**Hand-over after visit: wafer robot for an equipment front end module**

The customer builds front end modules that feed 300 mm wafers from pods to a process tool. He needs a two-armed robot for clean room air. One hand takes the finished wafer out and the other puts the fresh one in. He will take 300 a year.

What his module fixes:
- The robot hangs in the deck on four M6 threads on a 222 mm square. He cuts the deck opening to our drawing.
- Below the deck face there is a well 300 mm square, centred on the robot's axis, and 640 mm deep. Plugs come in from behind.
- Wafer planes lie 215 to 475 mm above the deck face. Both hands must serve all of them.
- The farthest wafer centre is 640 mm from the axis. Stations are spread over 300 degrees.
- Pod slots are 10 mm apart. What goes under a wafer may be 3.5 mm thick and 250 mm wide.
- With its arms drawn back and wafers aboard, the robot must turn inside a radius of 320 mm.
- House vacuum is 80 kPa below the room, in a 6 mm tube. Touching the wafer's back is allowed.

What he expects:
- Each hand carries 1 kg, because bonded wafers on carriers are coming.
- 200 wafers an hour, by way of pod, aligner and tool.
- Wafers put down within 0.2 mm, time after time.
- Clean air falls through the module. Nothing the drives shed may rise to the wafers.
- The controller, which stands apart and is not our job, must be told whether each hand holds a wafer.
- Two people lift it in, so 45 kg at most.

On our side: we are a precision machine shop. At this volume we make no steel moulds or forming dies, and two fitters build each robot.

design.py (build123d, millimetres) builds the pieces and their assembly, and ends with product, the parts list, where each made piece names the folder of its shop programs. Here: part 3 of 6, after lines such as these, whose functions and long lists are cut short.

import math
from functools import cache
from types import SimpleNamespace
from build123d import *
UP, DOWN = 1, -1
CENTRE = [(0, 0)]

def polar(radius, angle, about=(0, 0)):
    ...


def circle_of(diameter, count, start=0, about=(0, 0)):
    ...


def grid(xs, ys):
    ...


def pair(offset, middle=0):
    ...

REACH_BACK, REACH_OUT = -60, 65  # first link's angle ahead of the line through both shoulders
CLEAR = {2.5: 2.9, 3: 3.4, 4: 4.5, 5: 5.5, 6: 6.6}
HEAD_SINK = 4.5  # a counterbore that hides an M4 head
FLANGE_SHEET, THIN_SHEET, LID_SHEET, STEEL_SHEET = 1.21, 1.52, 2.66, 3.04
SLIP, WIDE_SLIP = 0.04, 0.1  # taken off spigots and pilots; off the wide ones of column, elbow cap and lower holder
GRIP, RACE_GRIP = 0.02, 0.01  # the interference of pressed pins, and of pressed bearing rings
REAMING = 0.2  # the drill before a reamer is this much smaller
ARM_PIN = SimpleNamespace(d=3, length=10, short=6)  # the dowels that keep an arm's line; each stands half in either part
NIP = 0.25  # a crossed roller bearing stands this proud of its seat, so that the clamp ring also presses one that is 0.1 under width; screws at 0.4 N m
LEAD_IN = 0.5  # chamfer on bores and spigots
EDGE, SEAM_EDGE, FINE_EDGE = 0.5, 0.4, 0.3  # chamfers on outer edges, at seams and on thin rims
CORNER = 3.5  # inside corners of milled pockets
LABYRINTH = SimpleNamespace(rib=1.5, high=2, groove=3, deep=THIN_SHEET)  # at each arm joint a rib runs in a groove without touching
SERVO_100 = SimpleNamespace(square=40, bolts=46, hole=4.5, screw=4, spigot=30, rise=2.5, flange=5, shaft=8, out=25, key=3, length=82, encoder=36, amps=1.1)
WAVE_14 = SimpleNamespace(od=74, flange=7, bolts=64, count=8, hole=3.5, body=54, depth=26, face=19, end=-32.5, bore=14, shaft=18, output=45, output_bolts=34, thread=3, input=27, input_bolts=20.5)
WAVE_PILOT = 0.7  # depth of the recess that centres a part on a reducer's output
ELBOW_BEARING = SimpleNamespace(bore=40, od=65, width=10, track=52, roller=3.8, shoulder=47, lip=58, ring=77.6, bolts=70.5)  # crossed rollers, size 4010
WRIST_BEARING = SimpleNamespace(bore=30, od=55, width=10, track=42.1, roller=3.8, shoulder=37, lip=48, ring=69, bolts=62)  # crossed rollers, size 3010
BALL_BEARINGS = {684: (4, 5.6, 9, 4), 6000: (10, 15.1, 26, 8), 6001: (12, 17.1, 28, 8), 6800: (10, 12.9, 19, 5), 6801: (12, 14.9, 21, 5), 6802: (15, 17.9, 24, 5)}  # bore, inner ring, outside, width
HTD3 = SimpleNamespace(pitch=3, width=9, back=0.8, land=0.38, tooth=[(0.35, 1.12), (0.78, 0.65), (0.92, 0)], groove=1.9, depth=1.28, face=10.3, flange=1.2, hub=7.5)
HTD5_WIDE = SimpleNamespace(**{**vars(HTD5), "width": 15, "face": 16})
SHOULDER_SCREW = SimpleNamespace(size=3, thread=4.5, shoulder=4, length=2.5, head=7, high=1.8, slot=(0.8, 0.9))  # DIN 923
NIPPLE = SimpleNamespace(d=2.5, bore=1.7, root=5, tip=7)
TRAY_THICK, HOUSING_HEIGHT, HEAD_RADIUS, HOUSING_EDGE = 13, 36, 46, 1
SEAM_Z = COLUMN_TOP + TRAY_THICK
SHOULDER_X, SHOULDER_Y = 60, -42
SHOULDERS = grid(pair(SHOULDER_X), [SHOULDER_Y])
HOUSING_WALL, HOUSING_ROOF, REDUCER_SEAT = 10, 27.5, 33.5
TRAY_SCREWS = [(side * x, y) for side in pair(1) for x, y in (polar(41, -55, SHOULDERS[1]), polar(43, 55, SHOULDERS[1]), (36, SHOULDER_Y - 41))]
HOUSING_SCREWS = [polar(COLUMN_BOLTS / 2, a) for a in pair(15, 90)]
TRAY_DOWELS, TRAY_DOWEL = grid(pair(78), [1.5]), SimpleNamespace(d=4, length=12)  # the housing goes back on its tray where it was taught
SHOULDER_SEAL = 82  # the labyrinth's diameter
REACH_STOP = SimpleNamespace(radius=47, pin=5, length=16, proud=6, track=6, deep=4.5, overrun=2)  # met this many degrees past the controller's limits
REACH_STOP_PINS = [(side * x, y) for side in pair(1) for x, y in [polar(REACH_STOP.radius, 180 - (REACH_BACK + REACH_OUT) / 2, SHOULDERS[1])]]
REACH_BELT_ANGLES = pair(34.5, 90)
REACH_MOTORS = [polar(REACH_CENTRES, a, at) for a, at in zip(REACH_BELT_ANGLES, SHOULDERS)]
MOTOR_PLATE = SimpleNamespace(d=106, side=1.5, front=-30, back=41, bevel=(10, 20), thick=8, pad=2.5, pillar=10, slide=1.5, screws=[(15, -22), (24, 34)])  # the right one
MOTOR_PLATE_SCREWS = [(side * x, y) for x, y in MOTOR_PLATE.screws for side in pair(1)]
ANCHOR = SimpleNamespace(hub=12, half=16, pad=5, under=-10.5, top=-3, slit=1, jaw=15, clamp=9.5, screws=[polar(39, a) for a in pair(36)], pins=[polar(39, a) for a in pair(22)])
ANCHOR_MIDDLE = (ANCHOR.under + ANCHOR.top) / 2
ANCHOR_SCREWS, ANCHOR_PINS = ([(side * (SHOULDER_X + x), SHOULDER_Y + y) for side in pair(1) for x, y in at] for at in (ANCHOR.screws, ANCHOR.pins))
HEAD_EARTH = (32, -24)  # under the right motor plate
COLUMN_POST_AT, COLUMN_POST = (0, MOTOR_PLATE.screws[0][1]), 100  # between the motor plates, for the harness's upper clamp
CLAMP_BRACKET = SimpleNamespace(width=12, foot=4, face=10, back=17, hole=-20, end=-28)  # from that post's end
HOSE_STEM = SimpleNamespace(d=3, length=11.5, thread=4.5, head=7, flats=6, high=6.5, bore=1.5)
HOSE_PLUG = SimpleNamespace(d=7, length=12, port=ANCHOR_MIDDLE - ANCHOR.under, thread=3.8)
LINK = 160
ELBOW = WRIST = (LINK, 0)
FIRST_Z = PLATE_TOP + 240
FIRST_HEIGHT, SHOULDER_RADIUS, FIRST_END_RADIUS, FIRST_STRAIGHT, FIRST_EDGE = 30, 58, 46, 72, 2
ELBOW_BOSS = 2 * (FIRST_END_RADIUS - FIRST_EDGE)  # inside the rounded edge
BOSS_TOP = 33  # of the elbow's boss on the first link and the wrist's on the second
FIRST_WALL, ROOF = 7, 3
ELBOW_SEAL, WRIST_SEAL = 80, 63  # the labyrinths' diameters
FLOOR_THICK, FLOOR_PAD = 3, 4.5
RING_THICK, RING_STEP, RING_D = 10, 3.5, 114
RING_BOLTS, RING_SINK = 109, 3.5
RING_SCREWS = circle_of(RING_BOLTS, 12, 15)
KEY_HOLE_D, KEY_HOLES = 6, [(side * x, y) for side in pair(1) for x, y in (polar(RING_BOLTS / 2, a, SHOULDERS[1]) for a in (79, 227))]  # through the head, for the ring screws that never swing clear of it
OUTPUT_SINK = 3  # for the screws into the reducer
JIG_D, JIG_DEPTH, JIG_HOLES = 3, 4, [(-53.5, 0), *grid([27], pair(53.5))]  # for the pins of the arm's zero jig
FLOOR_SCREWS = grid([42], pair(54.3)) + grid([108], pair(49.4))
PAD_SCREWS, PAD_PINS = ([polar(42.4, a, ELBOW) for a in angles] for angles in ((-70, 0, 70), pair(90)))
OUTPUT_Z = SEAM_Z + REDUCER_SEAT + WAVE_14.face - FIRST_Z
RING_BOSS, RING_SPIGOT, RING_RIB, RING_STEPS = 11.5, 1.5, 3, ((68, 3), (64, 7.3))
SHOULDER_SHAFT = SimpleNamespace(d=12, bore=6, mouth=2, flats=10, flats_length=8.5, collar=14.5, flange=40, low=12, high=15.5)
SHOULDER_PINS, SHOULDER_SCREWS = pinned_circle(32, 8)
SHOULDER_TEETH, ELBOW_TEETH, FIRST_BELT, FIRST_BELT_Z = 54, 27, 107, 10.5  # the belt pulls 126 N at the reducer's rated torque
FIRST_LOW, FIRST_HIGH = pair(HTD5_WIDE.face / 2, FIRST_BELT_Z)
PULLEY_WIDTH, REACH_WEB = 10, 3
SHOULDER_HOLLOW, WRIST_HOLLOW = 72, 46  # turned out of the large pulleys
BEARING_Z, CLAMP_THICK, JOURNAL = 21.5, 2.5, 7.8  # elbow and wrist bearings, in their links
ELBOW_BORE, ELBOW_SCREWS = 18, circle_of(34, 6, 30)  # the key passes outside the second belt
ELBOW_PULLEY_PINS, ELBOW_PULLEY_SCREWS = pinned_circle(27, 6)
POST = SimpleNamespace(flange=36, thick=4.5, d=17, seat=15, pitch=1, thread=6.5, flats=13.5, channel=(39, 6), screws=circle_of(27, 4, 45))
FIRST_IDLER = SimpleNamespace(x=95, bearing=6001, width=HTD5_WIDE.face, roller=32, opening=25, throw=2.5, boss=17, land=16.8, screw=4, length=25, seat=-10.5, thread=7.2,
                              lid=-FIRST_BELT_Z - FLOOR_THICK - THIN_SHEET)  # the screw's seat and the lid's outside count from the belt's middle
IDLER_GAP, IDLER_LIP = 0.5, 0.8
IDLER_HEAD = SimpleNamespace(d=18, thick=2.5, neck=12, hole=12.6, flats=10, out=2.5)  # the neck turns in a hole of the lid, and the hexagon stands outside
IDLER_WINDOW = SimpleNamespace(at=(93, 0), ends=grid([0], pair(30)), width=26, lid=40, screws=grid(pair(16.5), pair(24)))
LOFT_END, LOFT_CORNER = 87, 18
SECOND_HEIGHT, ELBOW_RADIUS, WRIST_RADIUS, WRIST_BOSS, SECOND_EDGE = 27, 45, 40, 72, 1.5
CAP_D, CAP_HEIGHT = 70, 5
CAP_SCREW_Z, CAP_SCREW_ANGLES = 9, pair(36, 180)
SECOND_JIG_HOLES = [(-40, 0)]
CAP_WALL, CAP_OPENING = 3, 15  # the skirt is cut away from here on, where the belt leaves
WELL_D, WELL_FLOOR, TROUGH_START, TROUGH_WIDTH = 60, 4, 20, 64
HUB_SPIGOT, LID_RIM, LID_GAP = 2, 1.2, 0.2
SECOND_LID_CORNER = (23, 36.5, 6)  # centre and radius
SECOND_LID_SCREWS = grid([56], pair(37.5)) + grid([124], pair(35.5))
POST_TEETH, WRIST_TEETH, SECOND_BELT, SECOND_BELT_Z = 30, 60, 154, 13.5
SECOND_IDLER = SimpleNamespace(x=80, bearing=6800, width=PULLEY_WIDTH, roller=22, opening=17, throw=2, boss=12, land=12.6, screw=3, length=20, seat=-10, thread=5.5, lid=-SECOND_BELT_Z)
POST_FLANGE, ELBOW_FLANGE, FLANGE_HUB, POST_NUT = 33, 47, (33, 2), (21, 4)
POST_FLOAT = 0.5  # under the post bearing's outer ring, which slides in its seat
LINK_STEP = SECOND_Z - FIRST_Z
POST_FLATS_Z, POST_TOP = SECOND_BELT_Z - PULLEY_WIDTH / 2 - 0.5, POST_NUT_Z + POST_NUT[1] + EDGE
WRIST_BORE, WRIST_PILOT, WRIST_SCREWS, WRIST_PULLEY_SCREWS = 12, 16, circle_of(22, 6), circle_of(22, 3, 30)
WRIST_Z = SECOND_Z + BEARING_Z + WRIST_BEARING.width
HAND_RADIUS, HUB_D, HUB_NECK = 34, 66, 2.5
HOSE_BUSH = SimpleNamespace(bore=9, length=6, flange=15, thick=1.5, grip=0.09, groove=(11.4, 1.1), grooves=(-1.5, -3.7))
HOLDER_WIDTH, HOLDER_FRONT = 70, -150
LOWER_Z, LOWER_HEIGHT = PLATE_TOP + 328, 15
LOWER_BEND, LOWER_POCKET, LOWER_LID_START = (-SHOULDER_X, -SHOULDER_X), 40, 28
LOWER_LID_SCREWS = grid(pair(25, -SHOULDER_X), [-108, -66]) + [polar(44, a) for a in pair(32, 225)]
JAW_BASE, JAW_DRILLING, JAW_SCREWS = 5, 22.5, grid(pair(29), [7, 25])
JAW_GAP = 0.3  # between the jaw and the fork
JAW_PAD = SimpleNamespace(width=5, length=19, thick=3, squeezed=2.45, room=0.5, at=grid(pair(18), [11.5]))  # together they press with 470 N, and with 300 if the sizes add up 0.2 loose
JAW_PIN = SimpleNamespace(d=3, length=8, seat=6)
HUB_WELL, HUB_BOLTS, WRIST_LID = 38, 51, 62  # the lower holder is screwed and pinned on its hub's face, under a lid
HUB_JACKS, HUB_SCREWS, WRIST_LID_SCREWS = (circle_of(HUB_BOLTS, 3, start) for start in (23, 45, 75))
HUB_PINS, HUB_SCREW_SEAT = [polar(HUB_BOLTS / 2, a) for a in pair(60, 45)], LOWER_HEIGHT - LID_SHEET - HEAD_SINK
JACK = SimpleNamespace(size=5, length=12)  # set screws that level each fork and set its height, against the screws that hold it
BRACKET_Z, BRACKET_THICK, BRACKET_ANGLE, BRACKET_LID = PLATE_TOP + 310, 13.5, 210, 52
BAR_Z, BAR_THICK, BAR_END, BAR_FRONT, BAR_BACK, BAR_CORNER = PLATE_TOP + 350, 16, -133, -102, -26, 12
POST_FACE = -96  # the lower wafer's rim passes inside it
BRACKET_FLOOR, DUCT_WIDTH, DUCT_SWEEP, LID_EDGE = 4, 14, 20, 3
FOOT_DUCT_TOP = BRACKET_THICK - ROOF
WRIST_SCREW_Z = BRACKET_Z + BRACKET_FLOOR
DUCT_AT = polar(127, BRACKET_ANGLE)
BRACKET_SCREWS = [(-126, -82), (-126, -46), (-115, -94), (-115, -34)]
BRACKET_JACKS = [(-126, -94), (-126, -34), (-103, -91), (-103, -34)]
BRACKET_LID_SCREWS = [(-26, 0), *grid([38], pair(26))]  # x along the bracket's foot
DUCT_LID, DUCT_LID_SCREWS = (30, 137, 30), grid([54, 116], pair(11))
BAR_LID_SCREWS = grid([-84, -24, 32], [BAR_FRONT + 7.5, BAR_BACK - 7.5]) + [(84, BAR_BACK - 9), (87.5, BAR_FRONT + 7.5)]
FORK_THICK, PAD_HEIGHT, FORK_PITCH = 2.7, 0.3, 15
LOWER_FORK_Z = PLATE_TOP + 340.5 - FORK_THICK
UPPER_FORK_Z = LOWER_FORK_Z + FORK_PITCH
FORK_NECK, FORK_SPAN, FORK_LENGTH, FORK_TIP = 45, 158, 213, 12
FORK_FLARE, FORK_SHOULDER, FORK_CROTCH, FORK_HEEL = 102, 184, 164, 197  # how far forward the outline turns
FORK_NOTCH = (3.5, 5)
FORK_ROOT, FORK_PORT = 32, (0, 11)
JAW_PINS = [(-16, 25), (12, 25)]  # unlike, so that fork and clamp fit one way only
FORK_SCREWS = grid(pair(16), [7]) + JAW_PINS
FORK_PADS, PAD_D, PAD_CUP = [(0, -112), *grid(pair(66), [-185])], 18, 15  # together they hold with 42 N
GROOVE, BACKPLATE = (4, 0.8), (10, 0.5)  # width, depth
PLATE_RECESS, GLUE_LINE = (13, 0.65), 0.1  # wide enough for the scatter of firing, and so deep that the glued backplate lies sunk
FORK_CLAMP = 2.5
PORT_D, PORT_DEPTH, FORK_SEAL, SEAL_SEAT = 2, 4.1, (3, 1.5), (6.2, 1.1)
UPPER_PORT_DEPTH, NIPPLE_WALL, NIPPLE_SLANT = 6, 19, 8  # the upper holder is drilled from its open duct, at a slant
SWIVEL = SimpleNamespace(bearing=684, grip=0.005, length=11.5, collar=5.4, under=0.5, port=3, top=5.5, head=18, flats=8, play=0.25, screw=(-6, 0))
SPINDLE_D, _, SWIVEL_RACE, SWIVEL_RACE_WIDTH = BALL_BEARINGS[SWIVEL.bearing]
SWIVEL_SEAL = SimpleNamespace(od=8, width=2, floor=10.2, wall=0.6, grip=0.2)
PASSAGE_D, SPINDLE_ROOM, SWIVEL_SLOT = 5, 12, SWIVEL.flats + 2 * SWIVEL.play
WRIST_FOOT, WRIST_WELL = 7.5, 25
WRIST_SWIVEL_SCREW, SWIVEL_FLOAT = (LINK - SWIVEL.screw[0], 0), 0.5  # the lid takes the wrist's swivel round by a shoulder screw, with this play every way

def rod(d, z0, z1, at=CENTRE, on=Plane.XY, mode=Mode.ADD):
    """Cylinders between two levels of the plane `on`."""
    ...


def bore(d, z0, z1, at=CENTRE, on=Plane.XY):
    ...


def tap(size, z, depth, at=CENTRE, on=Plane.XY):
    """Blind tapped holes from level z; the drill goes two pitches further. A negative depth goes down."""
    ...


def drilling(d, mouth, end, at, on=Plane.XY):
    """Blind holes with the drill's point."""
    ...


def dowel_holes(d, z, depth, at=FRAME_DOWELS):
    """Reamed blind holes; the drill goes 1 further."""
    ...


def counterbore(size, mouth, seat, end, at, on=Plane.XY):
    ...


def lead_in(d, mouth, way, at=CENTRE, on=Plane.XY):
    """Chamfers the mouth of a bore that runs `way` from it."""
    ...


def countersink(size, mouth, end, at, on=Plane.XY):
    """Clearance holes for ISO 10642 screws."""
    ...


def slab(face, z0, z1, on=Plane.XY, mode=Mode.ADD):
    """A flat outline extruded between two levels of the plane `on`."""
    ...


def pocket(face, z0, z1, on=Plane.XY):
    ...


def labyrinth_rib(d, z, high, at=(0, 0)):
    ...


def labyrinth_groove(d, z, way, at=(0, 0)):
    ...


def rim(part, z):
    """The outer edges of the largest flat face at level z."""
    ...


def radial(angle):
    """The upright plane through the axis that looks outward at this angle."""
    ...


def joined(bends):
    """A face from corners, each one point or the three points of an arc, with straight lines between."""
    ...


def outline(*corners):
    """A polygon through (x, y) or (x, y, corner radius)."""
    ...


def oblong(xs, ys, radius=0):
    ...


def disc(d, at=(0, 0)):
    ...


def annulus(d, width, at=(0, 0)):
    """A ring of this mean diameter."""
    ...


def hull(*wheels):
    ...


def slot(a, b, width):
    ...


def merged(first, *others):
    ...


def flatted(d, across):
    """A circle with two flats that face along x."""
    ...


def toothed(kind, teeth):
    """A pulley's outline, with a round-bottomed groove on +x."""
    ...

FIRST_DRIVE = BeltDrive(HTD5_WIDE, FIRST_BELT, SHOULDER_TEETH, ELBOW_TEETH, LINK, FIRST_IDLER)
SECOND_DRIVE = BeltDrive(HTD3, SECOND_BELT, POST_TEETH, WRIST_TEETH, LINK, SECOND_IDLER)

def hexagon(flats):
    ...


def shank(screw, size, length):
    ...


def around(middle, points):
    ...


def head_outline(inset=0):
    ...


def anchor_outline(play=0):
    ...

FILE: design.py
def motor_pillars():
    """A bar under both front screws, and a round one for each rear screw."""
    return [slot(*MOTOR_PLATE_SCREWS[:2], MOTOR_PLATE.pillar), *[disc(MOTOR_PLATE.pillar, at) for at in MOTOR_PLATE_SCREWS[2:]]]


def make_head_housing():
    """Both reach reducers sit in its roof; the motors hang from three pillars."""
    w, m = WAVE_14, MOTOR_PLATE
    with BuildPart() as housing:
        slab(head_outline(), 0, HOUSING_HEIGHT)
        chamfer(rim(housing, 0), SEAM_EDGE)
        fillet(rim(housing, HOUSING_HEIGHT), HOUSING_EDGE)
        pocket(head_outline(HOUSING_WALL), 0, HOUSING_ROOF)
        for pillar in motor_pillars():
            slab(pillar, -m.pad, HOUSING_ROOF)
        tap(4, -m.pad, 10, MOTOR_PLATE_SCREWS)
        tap(6, -m.pad, 12, [COLUMN_POST_AT])
        bore(w.od + 2, REDUCER_SEAT, HOUSING_HEIGHT, SHOULDERS)
        bore(w.body, HOUSING_ROOF, REDUCER_SEAT, SHOULDERS)
        lead_in(w.body, REDUCER_SEAT, DOWN, SHOULDERS)
        for shoulder in SHOULDERS:
            bore(CLEAR[3], HOUSING_ROOF, REDUCER_SEAT, circle_of(w.bolts, w.count, 0, shoulder))
            labyrinth_groove(SHOULDER_SEAL, HOUSING_HEIGHT, DOWN, shoulder)
        bore(REACH_STOP.pin - GRIP, HOUSING_ROOF, HOUSING_HEIGHT, REACH_STOP_PINS)
        tap(4, 0, 11.5, ANCHOR_SCREWS)
        dowel_holes(ARM_PIN.d + GRIP, 0, ARM_PIN.length / 2 + 1, ANCHOR_PINS)
        bore(KEY_HOLE_D, 0, HOUSING_HEIGHT, KEY_HOLES)
        tap(4, 0, 9, TRAY_SCREWS)
        dowel_holes(TRAY_DOWEL.d + GRIP, 0, TRAY_DOWEL.length / 2 + 1, TRAY_DOWELS)
        counterbore(4, HOUSING_HEIGHT, HOUSING_HEIGHT - HEAD_SINK, 0, HOUSING_SCREWS)
    return housing.part


def make_reach_motor_plate():
    """Each motor has its own, which slides along its belt; the left one is the right one turned over."""
    m, motor, (across, along) = MOTOR_PLATE, REACH_MOTORS[1], MOTOR_PLATE.bevel
    with BuildPart() as plate:
        rod(m.d, 0, m.thick)
        slab(outline((m.side, m.front + along), (m.side + across, m.front), (m.d, m.front), (m.d, m.back), (m.side, m.back)), 0, m.thick, mode=Mode.INTERSECT)
        bore(SERVO_100.spigot, 0, m.thick, [motor])
        for z, way in ((0, UP), (m.thick, DOWN)):
            lead_in(SERVO_100.spigot, z, way, [motor])
        bore(SERVO_100.screw, 0, m.thick, [HEAD_EARTH, *circle_of(SERVO_100.bolts, 4, 45, motor)])
        for at in m.screws:
            pocket(slot(*[polar(shift, REACH_BELT_ANGLES[1], at) for shift in pair(m.slide)], CLEAR[4]), 0, m.thick)
    return plate.part


def clamp_bracket_section():
    b = CLAMP_BRACKET
    return outline((-b.width / 2, 0), (-b.width / 2, -b.foot), (b.face, -b.foot, CORNER), (b.face, b.end), (b.back, b.end), (b.back, 0, CORNER))


def make_clamp_bracket():
    """Turns the harness's upper clamp toward the hatch."""
    b = CLAMP_BRACKET
    with BuildPart() as bracket:
        slab(clamp_bracket_section(), *pair(b.width / 2), Plane.XZ)
        bore(CLEAR[6], -b.foot, 0)
        bore(4, b.face, b.back, [(0, b.hole)], Plane.YZ)  # M4
    return bracket.part


def make_nut_ring():
    w = WAVE_14
    with BuildPart() as ring:
        rod(w.od, 0, STEEL_SHEET)
        bore(w.body + 0.4, 0, STEEL_SHEET)
        bore(3, 0, STEEL_SHEET, circle_of(w.bolts, w.count))  # M3
    return ring.part


def anchor_pads():
    return [slot(screw, pin, 2 * ANCHOR.pad) for screw, pin in zip(ANCHOR.screws, ANCHOR.pins)]


def anchor_section():
    """The hole for the shaft's flats, and the slit that frees the jaw."""
    a, hole = ANCHOR, Rot(0, 0, 90) * flatted(SHOULDER_SHAFT.d, SHOULDER_SHAFT.flats + GRIP)
    return merged(hole, oblong((0, a.jaw), pair(a.slit / 2)), oblong((a.jaw - a.slit, a.jaw), (-a.half - 1, 0)))


def make_shaft_anchor():
    """Holds the shoulder shaft against the belt's torque: a screw across the slit draws the jaw onto the shaft's flats."""
    a = ANCHOR
    with BuildPart() as anchor:
        slab(anchor_outline(), a.under, a.top)
        for pad in anchor_pads():
            slab(pad, a.top, 0)
        pocket(anchor_section(), a.under, a.top)
        counterbore(4, a.under, a.under + HEAD_SINK, 0, a.screws)
        bore(ARM_PIN.d - GRIP, a.under, 0, a.pins)
        bore(CLEAR[HOSE_STEM.d], -a.hub, 0, [(0, ANCHOR_MIDDLE)], Plane.YZ)
        bore(CLEAR[4], 0, a.half, [(a.clamp, ANCHOR_MIDDLE)], Plane.XZ)
        bore(4, -a.half, 0, [(a.clamp, ANCHOR_MIDDLE)], Plane.XZ)  # M4
    return anchor.part


def make_hose_stem():
    """Screwed through the anchor and the shoulder shaft's wall into the hose plug, with thread sealant; it comes out before the anchor comes off."""
    s = HOSE_STEM
    with BuildPart() as stem:
        shank(stem, s.d, s.length)
        rod(s.head, 0, s.high)
        flats(s.flats, 0, s.high, 90)
        bore(s.bore, -s.length, s.high)
        drilling(NIPPLE.d, s.high, s.high - NIPPLE.root, CENTRE)
    return stem.part


def make_hose_plug():
    """Holds the first link's hose in the foot of the shoulder shaft; with the stem out, plug and hose draw out downward."""
    p = HOSE_PLUG
    with BuildPart() as plug:
        rod(p.d - WIDE_SLIP, 0, p.length)
        chamfer(rim(plug, p.length), FINE_EDGE)
        drilling(NIPPLE.d, p.length, p.port, CENTRE)
        tap(HOSE_STEM.d, -p.d / 2, p.thread, [(0, p.port)], Plane.YZ)
    return plug.part


# ======== Arms


def flats(across, z0, z1, angle=0):
    """Two flats that face along x, or at an angle to it."""
    for side in pair(1):
        pocket(Rot(0, 0, angle) * oblong(sorted((side * across / 2, side * across)), pair(across)), z0, z1)


def bearing_seat(b):
    """The outer ring of a crossed roller bearing goes in from below, against a lip."""
    bore(b.od, BEARING_Z, BEARING_Z + b.width, [ELBOW])
    lead_in(b.od, BEARING_Z + NIP, UP, [ELBOW])
    bore(b.lip, BEARING_Z, BOSS_TOP, [ELBOW])
    tap(3, BEARING_Z, 6.5, circle_of(b.bolts, 6, 0, ELBOW))


def swivel_seat(mouth, way, end):
    """Two ball bearings on a step, the seal behind them, and the passage as far as level `end`."""
    bore(SWIVEL_RACE, mouth, mouth + way * 2 * SWIVEL_RACE_WIDTH)
    lead_in(SWIVEL_RACE, mouth, way)
    bore(SWIVEL_SEAL.od, mouth, mouth + way * SWIVEL_SEAL.floor)
    drilling(PASSAGE_D, mouth, end, CENTRE)


def swivel_blank(stock=0):
    """With `stock` on the spindle for grinding."""
    s = SWIVEL
    with BuildPart() as blank:
        rod(SPINDLE_D + s.grip + 2 * stock, -s.length, 0)
        chamfer(rim(blank, -s.length), LEAD_IN + stock)
        rod(s.collar, 0, s.under)
        rod(s.head, s.under, s.top)
    return blank.part


def make_swivel():
    """Its hardened, ground spindle touches only the bearings' inner rings and the seal's lip. Both are packed with fluorinated vacuum grease."""
    s = SWIVEL
    with BuildPart() as swivel:
        add(swivel_blank())
        slab(oblong(pair(s.head), pair(s.flats / 2)), -s.length, s.top, mode=Mode.INTERSECT)
        drilling(PORT_D, -s.length, s.port, CENTRE)
        drilling(NIPPLE.d, s.head / 2, 0, [(0, s.port)], Plane.YZ)
        bore(SHOULDER_SCREW.size, s.under, s.top, [s.screw])  # M3; it also draws the swivel out
    return swivel.part


def idler_bosses(drive, belt_z, roof):
    i = drive.idler
    face = belt_z + i.width / 2 + IDLER_GAP
    rod(i.boss, face, roof, drive.idler_screws)
    tap(i.screw, face, i.thread, drive.idler_screws)


def stop_track():
    """In the drive ring's underside; its ends are the arm's hard stops."""
    s = REACH_STOP
    half = (REACH_OUT - REACH_BACK) / 2 + s.overrun - math.degrees((s.track - s.pin) / 2 / s.radius)
    ends = pair(half, 180)
    first, last = ([polar(s.track / 2, angle + turn, polar(s.radius, angle)) for turn in turns] for angle, turns in zip(ends, ((180, 270, 0), (0, 90, 180))))
    return joined([first, [first[-1], (-s.radius - s.track / 2, 0), last[0]], last, [last[-1], (s.track / 2 - s.radius, 0), first[0]]])


def make_drive_ring():
    """Carries a first link on its reducer's output, and steadies the shoulder shaft in a ball bearing."""
    w, (*_, race, wide) = WAVE_14, BALL_BEARINGS[6801]
    with BuildPart() as ring:
        rod(RING_D, -RING_THICK, 0)
        rod(2 * SHOULDER_RADIUS, -RING_STEP, 0)
        for d, high in ((2 * (SHOULDER_RADIUS - FIRST_WALL) - SLIP, RING_SPIGOT), *RING_STEPS, (w.output + 1, RING_BOSS)):
            rod(d, 0, high)
        for z in (0, RING_SPIGOT):
            chamfer(rim(ring, z), FINE_EDGE)
        for d, high in ((w.od + 3, -RING_STEP), (w.body + 2, OUTPUT_Z - WAVE_PILOT), (w.output, OUTPUT_Z), (w.shaft + 1.2, RING_BOSS)):
            bore(d, -RING_THICK, high)
        labyrinth_rib(SHOULDER_SEAL, -RING_THICK, -RING_RIB)
        pocket(stop_track(), -RING_THICK, REACH_STOP.deep - RING_THICK)
        bore(race - RACE_GRIP, RING_BOSS - wide, RING_BOSS)
        lead_in(race - RACE_GRIP, RING_BOSS, DOWN)
        counterbore(3, RING_BOSS, RING_BOSS - OUTPUT_SINK, OUTPUT_Z, circle_of(w.output_bolts, w.count))
        counterbore(3, -RING_THICK, RING_SINK - RING_THICK, 0, RING_SCREWS)
    return ring.part


def make_shoulder_shaft():
    """Stands still in the hollow reducer and holds the shoulder pulley; the vacuum hose rises through it."""
    s, end = SHOULDER_SHAFT, SEAM_Z - FIRST_Z + ANCHOR.under
    with BuildPart() as shaft:
        rod(s.d - SLIP, end, OUTPUT_Z)
        with Locations((0, 0, OUTPUT_Z)):  # leads the bearing onto its seat
            Cone((s.d - SLIP) / 2, (s.d + RACE_GRIP) / 2, 1, align=(Align.CENTER, Align.CENTER, Align.MAX))
        rod(s.d + RACE_GRIP, OUTPUT_Z, RING_BOSS)
        rod(s.collar, RING_BOSS, s.low)
        rod(s.flange - SLIP, s.low, s.high)
        for z in (end, s.high):
            chamfer(rim(shaft, z), FINE_EDGE)
        bore(s.bore, end, s.high)
        fillet(shaft.edges().filter_by(GeomType.CIRCLE).group_by(Axis.Z)[-1].sort_by(SortBy.RADIUS)[0], s.mouth)
        bore(HOSE_PLUG.d, end, end + HOSE_PLUG.length)
        bore(CLEAR[HOSE_STEM.d], -s.d / 2, 0, [(0, end + HOSE_PLUG.port)], Plane.YZ)
        bore(3, s.low, s.high, SHOULDER_SCREWS)  # M3
        bore(ARM_PIN.d - GRIP, s.low, s.high, SHOULDER_PINS)
        flats(s.flats, end, end + s.flats_length, 90)
    return shaft.part


def make_shoulder_pulley():
    s, low, high = SHOULDER_SHAFT, FIRST_LOW, FIRST_HIGH
    with BuildPart() as pulley:
        slab(toothed(HTD5_WIDE, SHOULDER_TEETH), low, high)
        bore(SHOULDER_HOLLOW, low, (s.low + s.high) / 2)
        bore(s.flange, low, s.high)
        bore(s.d, low, high)
        bore(CLEAR[3], low, high, SHOULDER_SCREWS)
        bore(ARM_PIN.d + GRIP, low, high, SHOULDER_PINS)
    return pulley.part


def first_outline(inset=0):
    waist = (FIRST_STRAIGHT, 0, SHOULDER_RADIUS - inset)
    return hull((0, 0, SHOULDER_RADIUS - inset), waist, (*ELBOW, FIRST_END_RADIUS - inset), waist)


def first_loft():
    """The hollow above the level of the elbow's bearing."""
    wall = SHOULDER_RADIUS - FIRST_WALL
    return hull((0, 0, wall), *[(LOFT_END - LOFT_CORNER, y, LOFT_CORNER) for y in pair(wall - LOFT_CORNER)])


def make_first_link():
    """A tub that opens downward, with the seat of the elbow's bearing under its boss."""
    roof, wall = FIRST_HEIGHT - ROOF, SHOULDER_RADIUS - FIRST_WALL
    with BuildPart() as link:
        slab(first_outline(), 0, FIRST_HEIGHT)
        pocket(first_outline(FIRST_WALL), 0, BEARING_Z + NIP)
        pocket(first_loft(), 0, roof)
        rod(FIRST_WALL, 0, roof, [at for at in RING_SCREWS if at[0] > 0])
        fillet([edge for edge in link.edges().filter_by(Axis.Z).filter_by_position(Axis.X, 1, wall) if abs(abs(edge.center().Y) - wall) < 1e-4], CORNER)
        fillet(rim(link, FIRST_HEIGHT), FIRST_EDGE)
        rod(ELBOW_BOSS, FIRST_HEIGHT, BOSS_TOP, [ELBOW])
        labyrinth_rib(ELBOW_SEAL, BOSS_TOP, LABYRINTH.high, ELBOW)
        bearing_seat(ELBOW_BEARING)
        idler_bosses(FIRST_DRIVE, FIRST_BELT_Z, roof)
        tap(3, 0, 7, RING_SCREWS)
        tap(2.5, 0, 6.5, FLOOR_SCREWS + PAD_SCREWS)
        dowel_holes(ARM_PIN.d - GRIP, 0, ARM_PIN.length / 2, PAD_PINS)
        bore(JIG_D, FIRST_HEIGHT - JIG_DEPTH, FIRST_HEIGHT, JIG_HOLES)
    return link.part


def idler_window():
    return slot(*around(IDLER_WINDOW.at, IDLER_WINDOW.ends), IDLER_WINDOW.width)


def hose_channel():
    length, width = POST.channel
    return slot((LINK - length, 0), ELBOW, width)


def make_link_floor():
    """Closes the first link from below and carries the elbow post, which two dowels hold on the bearing's axis."""
    pad, w = -FLOOR_THICK - FLOOR_PAD, IDLER_WINDOW
    with BuildPart() as floor:
        slab(first_outline(), -FLOOR_THICK, 0)
        rod(2 * FIRST_END_RADIUS, pad, -FLOOR_THICK, [ELBOW])
        bore(2 * SHOULDER_RADIUS + 0.6, pad, 0)
        pocket(oblong((-LINK, 20), pair(LINK)), pad, 0)
        bore(POST.flange, -POST.thick, 0, [ELBOW])
        lead_in(POST.flange, 0, DOWN, [ELBOW])
        pocket(hose_channel(), -POST.thick, 0)
        countersink(2.5, -FLOOR_THICK, 0, FLOOR_SCREWS)
        countersink(2.5, pad, 0, PAD_SCREWS)
        countersink(3, pad, 0, around(ELBOW, POST.screws))
        bore(ARM_PIN.d + GRIP, pad, 0, PAD_PINS)
        pocket(idler_window(), pad, 0)
        bore(3, pad, 0, around(w.at, w.screws))  # M3
    return floor.part


def make_idler_lid():
    """Comes off to pluck the first belt."""
    w = IDLER_WINDOW
    with BuildPart() as lid:
        slab(slot(*w.ends, w.lid), 0, THIN_SHEET)
        bore(CLEAR[3], 0, THIN_SHEET, w.screws)
        bore(IDLER_HEAD.hole, 0, THIN_SHEET, [(x - w.at[0], y) for x, y in FIRST_DRIVE.idler_screws])
    return lid.part


def make_elbow_post():
    """Stands on the first link and holds the second link's driving pulley; the vacuum rises through it."""
    p, shoulder, top = POST, LINK_STEP + WELL_FLOOR - BALL_BEARINGS[6802][3], LINK_STEP + POST_TOP
    with BuildPart() as post:
        rod(p.flange - SLIP, -p.thick, 0)
        rod(p.d, 0, shoulder)
        rod(p.seat, shoulder, top)  # ends in M15 x 1
        for z in (-p.thick, top):
            chamfer(rim(post, z), EDGE)
        swivel_seat(top, DOWN, -p.thick / 2)
        drilling(NIPPLE.d, -p.flange / 2, -1, [(0, -p.thick / 2)], Plane.YZ)
        bore(3, -p.thick, 0, p.screws)  # M3
        flats(p.flats, LINK_STEP + POST_FLATS_Z, top)
    return post.part


def make_clamp_ring(b):
    with BuildPart() as ring:
        rod(b.ring, -CLAMP_THICK, 0)
        bore(b.lip, -CLAMP_THICK, 0)
        countersink(3, -CLAMP_THICK, 0, circle_of(b.bolts, 6))
    return ring.part


def make_elbow_clamp_ring():
    return make_clamp_ring(ELBOW_BEARING)


def make_wrist_clamp_ring():
    return make_clamp_ring(WRIST_BEARING)

def make_elbow_shaft():
    """Joins the elbow pulley to the second link, and clamps the bearing's inner ring between."""
    b, under, top = ELBOW_BEARING, FIRST_HIGH, BEARING_Z + JOURNAL
    with BuildPart() as shaft:
        rod(b.shoulder, under, BEARING_Z)
        rod(b.bore, BEARING_Z, top)
        chamfer(rim(shaft, top), LEAD_IN)
        bore(ELBOW_BORE, under, top)
        tap(3, top, -6.5, ELBOW_SCREWS)
        bore(3, under, top, ELBOW_PULLEY_SCREWS)  # M3
        dowel_holes(ARM_PIN.d - GRIP, under, ARM_PIN.length / 2, ELBOW_PULLEY_PINS)
    return shaft.part


def make_elbow_pulley():
    high = HTD5_WIDE.face
    with BuildPart() as pulley:
        slab(Rot(0, 0, FIRST_DRIVE.phase) * toothed(HTD5_WIDE, ELBOW_TEETH), 0, high)
        bore(ELBOW_BORE, 0, high)
        bore(FLANGE_HUB[0], 0, FLANGE_HUB[1])
        bore(CLEAR[3], 0, high, ELBOW_PULLEY_SCREWS)
        bore(ARM_PIN.d + GRIP, 0, high, ELBOW_PULLEY_PINS)
    return pulley.part


def make_elbow_flange():
    """Keeps the first belt on the elbow pulley; its hub takes the screws' heads."""
    d, high = FLANGE_HUB
    with BuildPart() as flange:
        rod(ELBOW_FLANGE, -FLANGE_SHEET, 0)
        rod(d - WIDE_SLIP, 0, high)
        bore(ELBOW_BORE, -FLANGE_SHEET, high)
        countersink(3, -FLANGE_SHEET, high, ELBOW_PULLEY_SCREWS)
    return flange.part


def eccentric_blank(i):
    low, high = pair(i.width / 2)
    with BuildPart() as blank:
        rod(IDLER_HEAD.d, i.lid - IDLER_HEAD.out, low - IDLER_GAP)
        rod(i.land, low - IDLER_GAP, low)
        rod(BALL_BEARINGS[i.bearing][0] + RACE_GRIP, low, high + IDLER_GAP)
        chamfer(rim(blank, high + IDLER_GAP), FINE_EDGE)
    return blank.part


def eccentric_steps(i):
    """Neck and hexagon stand round the screw, and so stay in place as the idler swings: each outline, and the level up to which it reaches."""
    h = IDLER_HEAD
    return {"neck": (disc(h.neck, (i.throw, 0)), -i.width / 2 - h.thick), "hexagon": (Pos(i.throw, 0) * hexagon(h.flats), i.lid)}


def make_idler_eccentric(i=SECOND_IDLER):
    """Set on the finished arm, from outside: a spanner turns the hexagon until the belt is taut, and a key locks the screw within it."""
    under = i.lid - IDLER_HEAD.out
    with BuildPart() as eccentric:
        add(eccentric_blank(i))
        for kept, level in eccentric_steps(i).values():
            pocket((disc(2 * IDLER_HEAD.d) - kept).faces()[0], under, level)
        counterbore(i.screw, under, i.seat, i.width / 2 + IDLER_GAP, [(i.throw, 0)])
    return eccentric.part


def make_wide_idler_eccentric():
    return make_idler_eccentric(FIRST_IDLER)


def make_idler_roller(i=SECOND_IDLER):
    """Its lip rests on the upper bearing."""
    (low, high), seat = pair(i.width / 2), BALL_BEARINGS[i.bearing][2] - RACE_GRIP
    with BuildPart() as roller:
        rod(i.roller, low, high + IDLER_LIP)
        chamfer(rim(roller, high + IDLER_LIP), FINE_EDGE)
        bore(seat, low, high)
        bore(i.opening, high, high + IDLER_LIP)
        chamfer(roller.edges().group_by(Axis.Z)[0], FINE_EDGE)
    return roller.part


def make_wide_idler_roller():
    return make_idler_roller(FIRST_IDLER)


def second_outline(inset=0):
    return hull((0, 0, ELBOW_RADIUS - inset), (*WRIST, WRIST_RADIUS - inset))


def past_hub(face, radius, hub=ELBOW_BEARING.shoulder):
    """What a circle round the elbow leaves of an outline, with the two new corners rounded."""
    rest = (face - disc(hub).rotate(Axis.Z, 180)).faces()[0]
    return rest.fillet_2d(radius, [v for v in rest.vertices() if abs(math.hypot(v.X, v.Y) - hub / 2) < 1e-4])


def second_lid_outline(gap=0):
    x, y, corner = SECOND_LID_CORNER
    return hull(*[(x, side * y, corner - gap) for side in (1, -1)], (*WRIST, WRIST_RADIUS - LID_RIM - gap))


def trough(end):
    return oblong((TROUGH_START, end), pair(TROUGH_WIDTH / 2), 6)


def make_second_link():
    """A well from above for the post pulley, a trough from below for the belt, and the seat of the wrist's bearing."""
    b, roof, (*_, race, wide) = ELBOW_BEARING, SECOND_HEIGHT - ROOF, BALL_BEARINGS[6802]
    hub = BEARING_Z + b.width - LINK_STEP
    with BuildPart() as link:
        slab(second_outline(), 0, SECOND_HEIGHT)
        fillet(rim(link, SECOND_HEIGHT), SECOND_EDGE)
        rod(WRIST_BOSS, SECOND_HEIGHT, BOSS_TOP, [WRIST])
        chamfer(rim(link, BOSS_TOP), EDGE)
        rod(b.shoulder, hub, 0)
        rod(b.bore - SLIP, hub - HUB_SPIGOT, hub)
        chamfer(rim(link, hub - HUB_SPIGOT), LEAD_IN)
        pocket(past_hub(second_lid_outline(), CORNER), 0, THIN_SHEET)
        labyrinth_groove(ELBOW_SEAL, 0, UP)
        labyrinth_groove(WRIST_SEAL, BOSS_TOP, DOWN, WRIST)
        pocket(past_hub(trough(LINK), CORNER), 0, BEARING_Z + NIP)
        pocket(past_hub(trough(LINK - WRIST_BOSS / 2), CORNER), 0, roof)
        bore(WRIST_BEARING.ring + 1, 0, BEARING_Z + NIP, [WRIST])
        bore(WELL_D, WELL_FLOOR, SECOND_HEIGHT)
        lead_in(WELL_D, SECOND_HEIGHT, DOWN)
        bore(race + SLIP, WELL_FLOOR - wide - POST_FLOAT, WELL_FLOOR)
        lead_in(race + SLIP, WELL_FLOOR, DOWN)
        bore(race - 2, hub - HUB_SPIGOT, WELL_FLOOR)
        bore(CLEAR[3], hub - HUB_SPIGOT, WELL_FLOOR, ELBOW_SCREWS)
        bearing_seat(WRIST_BEARING)
        idler_bosses(SECOND_DRIVE, SECOND_BELT_Z, roof)
        tap(3, THIN_SHEET, 6, SECOND_LID_SCREWS)
        bore(JIG_D, SECOND_HEIGHT - JIG_DEPTH, SECOND_HEIGHT, SECOND_JIG_HOLES)
        for angle in CAP_SCREW_ANGLES:
            bore(3, WELL_D / 2 - 1, ELBOW_RADIUS, [(0, CAP_SCREW_Z)], radial(angle))  # M3
    return link.part


def make_second_link_lid():
    """Its hollow end carries the labyrinth's outer wall across the trough."""
    with BuildPart() as lid:
        slab(past_hub(second_lid_outline(LID_GAP), 2, ELBOW_SEAL + LABYRINTH.groove), 0, THIN_SHEET)
        bore(CLEAR[3], 0, THIN_SHEET, SECOND_LID_SCREWS)
        bore(SHOULDER_SCREW.shoulder + 2 * SWIVEL_FLOAT, 0, THIN_SHEET, [WRIST_SWIVEL_SCREW])
        bore(IDLER_HEAD.hole, 0, THIN_SHEET, SECOND_DRIVE.idler_screws)
    return lid.part


def make_post_spacer():
    top = SECOND_BELT_Z - PULLEY_WIDTH / 2
    with BuildPart() as spacer:
        rod(BALL_BEARINGS[6802][1], WELL_FLOOR, top)
        rod(POST_FLANGE, top - 1, top)
        bore(POST.seat + SLIP, WELL_FLOOR, top)
        lead_in(POST.seat + SLIP, WELL_FLOOR, UP)
    return spacer.part


def post_section():
    """The hole that fits the elbow post's flats."""
    return flatted(POST.seat + SLIP, POST.flats + SLIP)


def make_post_pulley():
    with BuildPart() as pulley:
        slab(toothed(HTD3, POST_TEETH), *pair(PULLEY_WIDTH / 2))
        pocket(post_section(), *pair(PULLEY_WIDTH / 2))
    return pulley.part


def make_post_flange():
    with BuildPart() as flange:
        rod(POST_FLANGE, 0, FLANGE_SHEET)
        bore(POST.seat + 0.2, 0, FLANGE_SHEET)
    return flange.part


def cap_slot():
    """Takes the elbow's swivel round with the second link."""
    return slot((-SWIVEL.head / 2, 0), (WELL_D / 2 - SWIVEL_SLOT, 0), SWIVEL_SLOT)


def make_elbow_cap():
    skirt = WELL_FLOOR + 1 - SECOND_HEIGHT
    with BuildPart() as cap:
        rod(CAP_D, 0, CAP_HEIGHT)
        chamfer(rim(cap, CAP_HEIGHT), 1)
        rod(WELL_D - WIDE_SLIP, skirt, 0)
        chamfer(rim(cap, skirt), LEAD_IN)
        bore(WELL_D - 2 * CAP_WALL, skirt, 0)
        pocket(oblong((CAP_OPENING, CAP_D), pair(CAP_D)), skirt, 0)
        pocket(cap_slot(), 0, POST_TOP + SWIVEL.top + SWIVEL.play - SECOND_HEIGHT)
    return cap.part


def make_wrist_shaft():
    b, under, top = WRIST_BEARING, SECOND_BELT_Z + PULLEY_WIDTH / 2, BEARING_Z + JOURNAL
    with BuildPart() as shaft:
        rod(WRIST_PILOT - SLIP, WRIST_FOOT, under)
        rod(b.shoulder, under, BEARING_Z)
        rod(b.bore, BEARING_Z, top)
        for z in (WRIST_FOOT, top):
            chamfer(rim(shaft, z), LEAD_IN)
        swivel_seat(WRIST_FOOT, UP, WRIST_FOOT + SPINDLE_ROOM)
        bore(NIPPLE.d, WRIST_FOOT, top)
        bore(WRIST_BORE, WRIST_WELL, top)
        bore(3, under, top, WRIST_SCREWS + WRIST_PULLEY_SCREWS)  # M3
    return shaft.part


def make_wrist_pulley():
    low, high = pair(PULLEY_WIDTH / 2)
    with BuildPart() as pulley:
        slab(Rot(0, 0, SECOND_DRIVE.phase) * toothed(HTD3, WRIST_TEETH), low, high)
        bore(WRIST_HOLLOW, low, 0)
        bore(WRIST_PILOT, low, high)
        lead_in(WRIST_PILOT, high, DOWN)
        bore(CLEAR[3], low, high, WRIST_PULLEY_SCREWS)
    return pulley.part


# ======== Wrists and forks


def wrist_hub(hub, top):
    """Clamps the wrist bearing's inner ring against the wrist shaft."""
    rod(WRIST_BEARING.bore - SLIP, -HUB_SPIGOT, 0)
    rod(WRIST_BEARING.shoulder, 0, HUB_NECK)
    rod(HUB_D, HUB_NECK, top)
    for z in (-HUB_SPIGOT, top):
        chamfer(rim(hub, z), SEAM_EDGE)
    labyrinth_rib(WRIST_SEAL, HUB_NECK, -LABYRINTH.high)
    bore(WRIST_BORE, -HUB_SPIGOT, top + HUB_SPIGOT)
    bore(CLEAR[3], -HUB_SPIGOT, top, WRIST_SCREWS)


def make_lower_wrist_hub():
    top = LOWER_Z - WRIST_Z
    with BuildPart() as hub:
        wrist_hub(hub, top)
        bore(HUB_WELL, WRIST_SCREW_Z - WRIST_Z, top)
        lead_in(HUB_WELL, top, DOWN)
        tap(4, top, -10, HUB_SCREWS)
        dowel_holes(ARM_PIN.d - GRIP, top, -ARM_PIN.length / 2, HUB_PINS)
    return hub.part


def make_upper_wrist_hub():
    top = BRACKET_Z - WRIST_Z
    with BuildPart() as hub:
        rod(WRIST_PILOT - SLIP, top, top + HUB_SPIGOT)
        chamfer(rim(hub, top + HUB_SPIGOT), FINE_EDGE)
        wrist_hub(hub, top)
    return hub.part


def hose_bush_blank():
    b = HOSE_BUSH
    with BuildPart() as blank:
        rod(WRIST_BORE + b.grip, -b.length, 0)
        chamfer(rim(blank, -b.length), LEAD_IN)
        rod(b.flange, 0, b.thick)
        bore(b.bore, -b.length, b.thick)
        fillet(blank.edges().filter_by(GeomType.CIRCLE).group_by(Axis.Z)[-1].sort_by(SortBy.RADIUS)[0], b.thick)
    return blank.part


def make_hose_bush():
    """Keeps the vacuum hose off the edge of a wrist hub's bore, in which its three rings grip."""
    b, (root, wide) = HOSE_BUSH, HOSE_BUSH.groove
    with BuildPart() as bush:
        add(hose_bush_blank())
        for z in b.grooves:
            pocket(annulus(root + wide, wide), *pair(wide / 2, z))
    return bush.part


def fork_pocket(x):
    return oblong(pair(FORK_NECK / 2 + 0.05, x), (HOLDER_FRONT - 6, HOLDER_FRONT + FORK_ROOT + 0.05), 2.5)


def fork_seat(x, seat, cheeks):
    """The fork's root is clamped up against level `seat`, between two cheeks."""
    pocket(oblong(pair(HOLDER_WIDTH / 2, x), (HOLDER_FRONT, HOLDER_FRONT + FORK_ROOT + LID_GAP)), 0, cheeks)
    pocket(fork_pocket(x), 0, seat)
    bore(SEAL_SEAT[0], seat, seat + SEAL_SEAT[1], around((x, HOLDER_FRONT), [FORK_PORT]))


def lower_outline(front, start, corner, inset=0, front_corner=0):
    """From `start`, measured from the wrist, across at 45 degrees to the machine's middle, then forward."""
    half, (left, right) = HAND_RADIUS - inset, pair(HOLDER_WIDTH / 2 - inset, -SHOULDER_X)
    slant = half * math.sqrt(2)
    end = [(*polar(half, a, polar(start, 225)), corner) for a in (-45, 135)]
    return outline((left, front, front_corner), (right, front, front_corner), (right, right - slant, 10 + inset), *end, (left, left + slant, 8 - inset))


def lower_duct():
    return merged(disc(HUB_WELL), slot((0, 0), LOWER_BEND, DUCT_WIDTH), slot(LOWER_BEND, (-SHOULDER_X, -90), LOWER_POCKET), slot(LOWER_BEND, (-SHOULDER_X, HOLDER_FRONT + FORK_ROOT - 2), DUCT_WIDTH))


def make_lower_holder():
    """The fork lies against the flat roof of its seat, and the jaw is screwed home on the cheeks."""
    seat, cheeks, lid = LOWER_FORK_Z + FORK_THICK - LOWER_Z, JAW_BASE, LOWER_HEIGHT - LID_SHEET
    with BuildPart() as holder:
        slab(lower_outline(HOLDER_FRONT, -HAND_RADIUS, HAND_RADIUS), 0, LOWER_HEIGHT)
        chamfer(rim(holder, LOWER_HEIGHT), EDGE)
        fork_seat(-SHOULDER_X, seat, cheeks)
        pocket(lower_outline(HOLDER_FRONT, LOWER_LID_START, 4, LID_EDGE), 0, LID_SHEET)
        pocket(lower_duct(), 0, seat)
        bore(WRIST_LID, lid, LOWER_HEIGHT)
        counterbore(4, lid, HUB_SCREW_SEAT, 0, HUB_SCREWS)
        bore(JACK.size, 0, lid, HUB_JACKS)
        bore(ARM_PIN.d + GRIP, 0, lid, HUB_PINS)
        tap(2.5, lid, -6.5, WRIST_LID_SCREWS)
        tap(3, cheeks, 6, around((-SHOULDER_X, HOLDER_FRONT), JAW_SCREWS))
        tap(2.5, LID_SHEET, 6.5, LOWER_LID_SCREWS)
    return holder.part


def make_wrist_lid():
    with BuildPart() as lid:
        rod(WRIST_LID - 2 * LID_GAP, -LID_SHEET, 0)
        countersink(2.5, 0, -LID_SHEET, WRIST_LID_SCREWS)
    return lid.part


def make_lower_holder_lid():
    with BuildPart() as lid:
        slab(lower_outline(HOLDER_FRONT + FORK_ROOT + LID_GAP, LOWER_LID_START + LID_GAP, 4, LID_EDGE + LID_GAP), 0, LID_SHEET)
        countersink(2.5, 0, LID_SHEET, LOWER_LID_SCREWS)
    return lid.part


def jaw_pad_outline(room=0, at=(0, 0)):
    p = JAW_PAD
    return slot(*around(at, grid([0], pair((p.length - p.width) / 2))), p.width + 2 * room)


def make_jaw_pad():
    """As free."""
    with BuildPart() as pad:
        slab(jaw_pad_outline(), 0, JAW_PAD.thick)
    return pad.part


def make_fork_jaw():
    """Its two rubber pads press the lower fork up into its holder, beside the cheeks; it feeds the fork the vacuum."""
    under = LOWER_Z - LOWER_FORK_Z
    with BuildPart() as jaw:
        slab(oblong(pair(HOLDER_WIDTH / 2), (0, FORK_ROOT)), under, under + JAW_BASE)
        slab(outline((0.1 - FORK_NECK / 2, 0), (FORK_NECK / 2 - 0.1, 0), (FORK_NECK / 2 - 0.1, FORK_ROOT, 3), (0.1 - FORK_NECK / 2, FORK_ROOT, 3)), under, -JAW_GAP)
        for at in JAW_PAD.at:
            pocket(jaw_pad_outline(JAW_PAD.room, at), -JAW_PAD.squeezed, 0)
        countersink(3, under, 0, JAW_SCREWS)
        bore(JAW_PIN.d - GRIP, -JAW_PIN.seat, 0, JAW_PINS)
        drilling(JAW_PIN.d - REAMING, 0, -JAW_PIN.seat - 1, JAW_PINS)
        bore(SEAL_SEAT[0], -SEAL_SEAT[1], 0, [FORK_PORT])
        bore(PORT_D, -PORT_DEPTH, 0, [FORK_PORT])
        drilling(NIPPLE.d, -FORK_ROOT, JAW_DRILLING - FORK_ROOT, [(0, -PORT_DEPTH)], Plane.XZ)
    return jaw.part


def along_foot(points):
    return [polar(u, BRACKET_ANGLE, polar(v, BRACKET_ANGLE + 90)) for u, v in points]


def foot_outline():
    r = HAND_RADIUS

    def edge_at(y, side):
        return along_foot([((y - polar(side * r, BRACKET_ANGLE + 90)[1]) / polar(1, BRACKET_ANGLE)[1], side * r)])[0]

    nose = [(*at, r) for at in along_foot([(-r, r), (-r, -r)])]
    return outline(*nose, (*edge_at(BAR_BACK, -1), 10), (BAR_END, BAR_BACK, BAR_CORNER), (BAR_END, BAR_FRONT, BAR_CORNER), edge_at(BAR_FRONT, 1))


def duct_lid_outline(gap=0):
    start, end, wide = DUCT_LID
    return oblong((start + gap, end - gap), pair(wide / 2 - gap), 5 - gap)


def foot_well():
    return hull((0, 0, 18), (*polar(BRACKET_LID - 12, BRACKET_ANGLE), DUCT_WIDTH / 2 + 1))


def foot_duct():
    return slot(polar(BRACKET_LID - 8, BRACKET_ANGLE), DUCT_AT, DUCT_WIDTH)


def make_bracket_foot():
    """Reaches from the upper arm's wrist out past the lower wafer's rim."""
    with BuildPart() as foot:
        slab(foot_outline(), 0, BRACKET_THICK)
        pocket(foot_well(), BRACKET_FLOOR, BRACKET_THICK)
        pocket(foot_duct(), 0, FOOT_DUCT_TOP)
        bore(DUCT_WIDTH, 0, BRACKET_THICK, [DUCT_AT])
        pocket(Rot(0, 0, BRACKET_ANGLE) * duct_lid_outline(), 0, THIN_SHEET)
        bore(WRIST_PILOT, 0, BRACKET_FLOOR)
        lead_in(WRIST_PILOT, 0, UP)
        bore(CLEAR[3], 0, BRACKET_FLOOR, WRIST_SCREWS)
        counterbore(4, 0, HEAD_SINK, BRACKET_THICK, BRACKET_SCREWS)
        bore(JACK.size, 0, BRACKET_THICK, BRACKET_JACKS)
        tap(2.5, BRACKET_THICK, -6.5, along_foot(BRACKET_LID_SCREWS))
        tap(3, THIN_SHEET, 6, along_foot(DUCT_LID_SCREWS))
    return foot.part


def make_bracket_lid():
    r = HAND_RADIUS
    with BuildPart() as lid:
        slab(outline((-r, -r, r), (BRACKET_LID, -r), (BRACKET_LID, r), (-r, r, r)), 0, LID_SHEET)
        countersink(2.5, LID_SHEET, 0, BRACKET_LID_SCREWS)
    return lid.part


def make_duct_lid():
    with BuildPart() as lid:
        slab(duct_lid_outline(LID_GAP), 0, THIN_SHEET)
        bore(CLEAR[3], 0, THIN_SHEET, DUCT_LID_SCREWS)
    return lid.part


def make_bracket_post():
    high = BAR_Z - BRACKET_Z - BRACKET_THICK
    with BuildPart() as post:
        slab(foot_outline(), 0, high)
        slab(oblong((BAR_END, POST_FACE), (BAR_FRONT, BAR_BACK)), 0, high, mode=Mode.INTERSECT)
        for z in (0, high):
            chamfer(rim(post, z), FINE_EDGE)
        bore(DUCT_WIDTH, 0, high, [DUCT_AT])
        bore(CLEAR[4], 0, high, BRACKET_SCREWS)
    return post.part


def bar_lid_outline(gap=0, run_out=0):
    edge, (left, right) = LID_EDGE + gap, pair(12 - gap, SHOULDER_X)
    start, end, front, back, nose = POST_FACE + gap, SHOULDER_X + HOLDER_WIDTH / 2 - edge, BAR_FRONT + edge, BAR_BACK - edge, HOLDER_FRONT + FORK_ROOT + gap - run_out
    return outline((start, front, 4), (left, front, 12), (left, nose, run_out / 2), (right, nose, run_out / 2), (right, front, 3), (end, front, 4), (end, back, BAR_CORNER - edge), (start, back, 4))


def bar_duct():
    """The corner round which the hose turns toward the fork is swept, so that no edge chafes it."""
    front = BAR_FRONT + 12
    duct = merged(oblong((POST_FACE + 8, SHOULDER_X + HOLDER_WIDTH / 2 - 8), (front, BAR_BACK - 12), 8), slot(DUCT_AT, (0, DUCT_AT[1]), DUCT_WIDTH),
                  slot((SHOULDER_X, HOLDER_FRONT + NIPPLE_WALL + DUCT_WIDTH / 2), (SHOULDER_X, DUCT_AT[1]), DUCT_WIDTH))
    return duct.fillet_2d(DUCT_SWEEP, duct.vertices().sort_by_distance((SHOULDER_X - DUCT_WIDTH / 2, front, 0))[:1])


def bar_outline():
    left, right = pair(HOLDER_WIDTH / 2, SHOULDER_X)
    return outline((BAR_END, BAR_FRONT, BAR_CORNER), (left, BAR_FRONT, 10), (left, HOLDER_FRONT), (right, HOLDER_FRONT), (right, BAR_BACK, BAR_CORNER), (BAR_END, BAR_BACK, BAR_CORNER))


def upper_drilling():
    """From the top of the upper fork's port, this plane looks back and down into the duct."""
    back, down = polar(1, -NIPPLE_SLANT)
    return Plane((SHOULDER_X, HOLDER_FRONT + FORK_PORT[1], UPPER_FORK_Z + FORK_THICK + UPPER_PORT_DEPTH - BAR_Z), (1, 0, 0), (0, back, down))


def make_upper_holder():
    """The bar that comes back over the lower wafer to the machine's middle."""
    seat, roof = UPPER_FORK_Z + FORK_THICK - BAR_Z, BAR_THICK - ROOF
    with BuildPart() as holder:
        slab(bar_outline(), 0, BAR_THICK)
        chamfer(rim(holder, BAR_THICK), EDGE)
        pocket(bar_lid_outline(), 0, LID_SHEET)
        pocket(bar_duct(), 0, roof)
        fork_seat(SHOULDER_X, seat, seat - FORK_THICK + LID_GAP)
        tap(3, seat, 6, around((SHOULDER_X, HOLDER_FRONT), FORK_SCREWS))
        bore(PORT_D, seat, seat + UPPER_PORT_DEPTH, around((SHOULDER_X, HOLDER_FRONT), [FORK_PORT]))
        drilling(NIPPLE.d, NIPPLE_WALL, -PORT_D, CENTRE, upper_drilling())
        tap(4, 0, 11, BRACKET_SCREWS)
        tap(2.5, LID_SHEET, 6.5, BAR_LID_SCREWS)
    return holder.part


def make_upper_holder_lid():
    with BuildPart() as lid:
        slab(bar_lid_outline(LID_GAP), 0, LID_SHEET)
        countersink(2.5, 0, LID_SHEET, BAR_LID_SCREWS)
    return lid.part


def fork_channel(width):
    """From the port to the middle pad, and on to the pad of each tine."""
    return [slot(FORK_PADS[0], end, width) for end in (FORK_PORT, *FORK_PADS[1:])]


def fork_outline(stock=0):
    """With `stock` on the edges that fit the holder."""
    neck, outer, inner, (notch, deep) = FORK_NECK / 2 + stock, FORK_SPAN / 2, FORK_SPAN / 2 - FORK_TIP, FORK_NOTCH
    side = [(inner, -FORK_HEEL, 6), (inner, deep - FORK_LENGTH), (inner + notch, deep - FORK_LENGTH, 1), (inner + notch, -FORK_LENGTH), (outer, -FORK_LENGTH, 2),
            (outer, -FORK_SHOULDER, 15), (neck, -FORK_FLARE, 20), (neck, FORK_ROOT + stock, 3)]
    return outline((0, -FORK_CROTCH, 20), *side, *[(-x, *rest) for x, *rest in side[::-1]])


def make_fork():
    """Three cupped pads hold the wafer's back; the backplate closes the groove that feeds them."""
    with BuildPart() as fork:
        slab(fork_outline(), 0, FORK_THICK)
        rod(PAD_D, FORK_THICK, FORK_THICK + PAD_HEIGHT, FORK_PADS)
        bore(PAD_CUP, FORK_THICK, FORK_THICK + PAD_HEIGHT, FORK_PADS)
        for width, depth in (PLATE_RECESS, (GROOVE[0], PLATE_RECESS[1] + GROOVE[1])):
            for run in fork_channel(width):
                pocket(run, 0, depth)
        bore(PORT_D, 0, FORK_THICK, [FORK_PORT, *FORK_PADS])
        bore(CLEAR[3], 0, FORK_THICK, FORK_SCREWS)
    return fork.part


def make_fork_backplate():
    with BuildPart() as plate:
        for run in fork_channel(BACKPLATE[0]):
            slab(run, 0, BACKPLATE[1])
        bore(PORT_D, 0, BACKPLATE[1], [FORK_PORT])
    return plate.part


def make_fork_clamp():
    with BuildPart() as clamp:
        slab(oblong(pair(HOLDER_WIDTH / 2), (0, FORK_ROOT)), -FORK_CLAMP, 0)
        countersink(3, -FORK_CLAMP, 0, FORK_SCREWS)
        bore(SEAL_SEAT[0], -SEAL_SEAT[1], 0, [FORK_PORT])
    return clamp.part
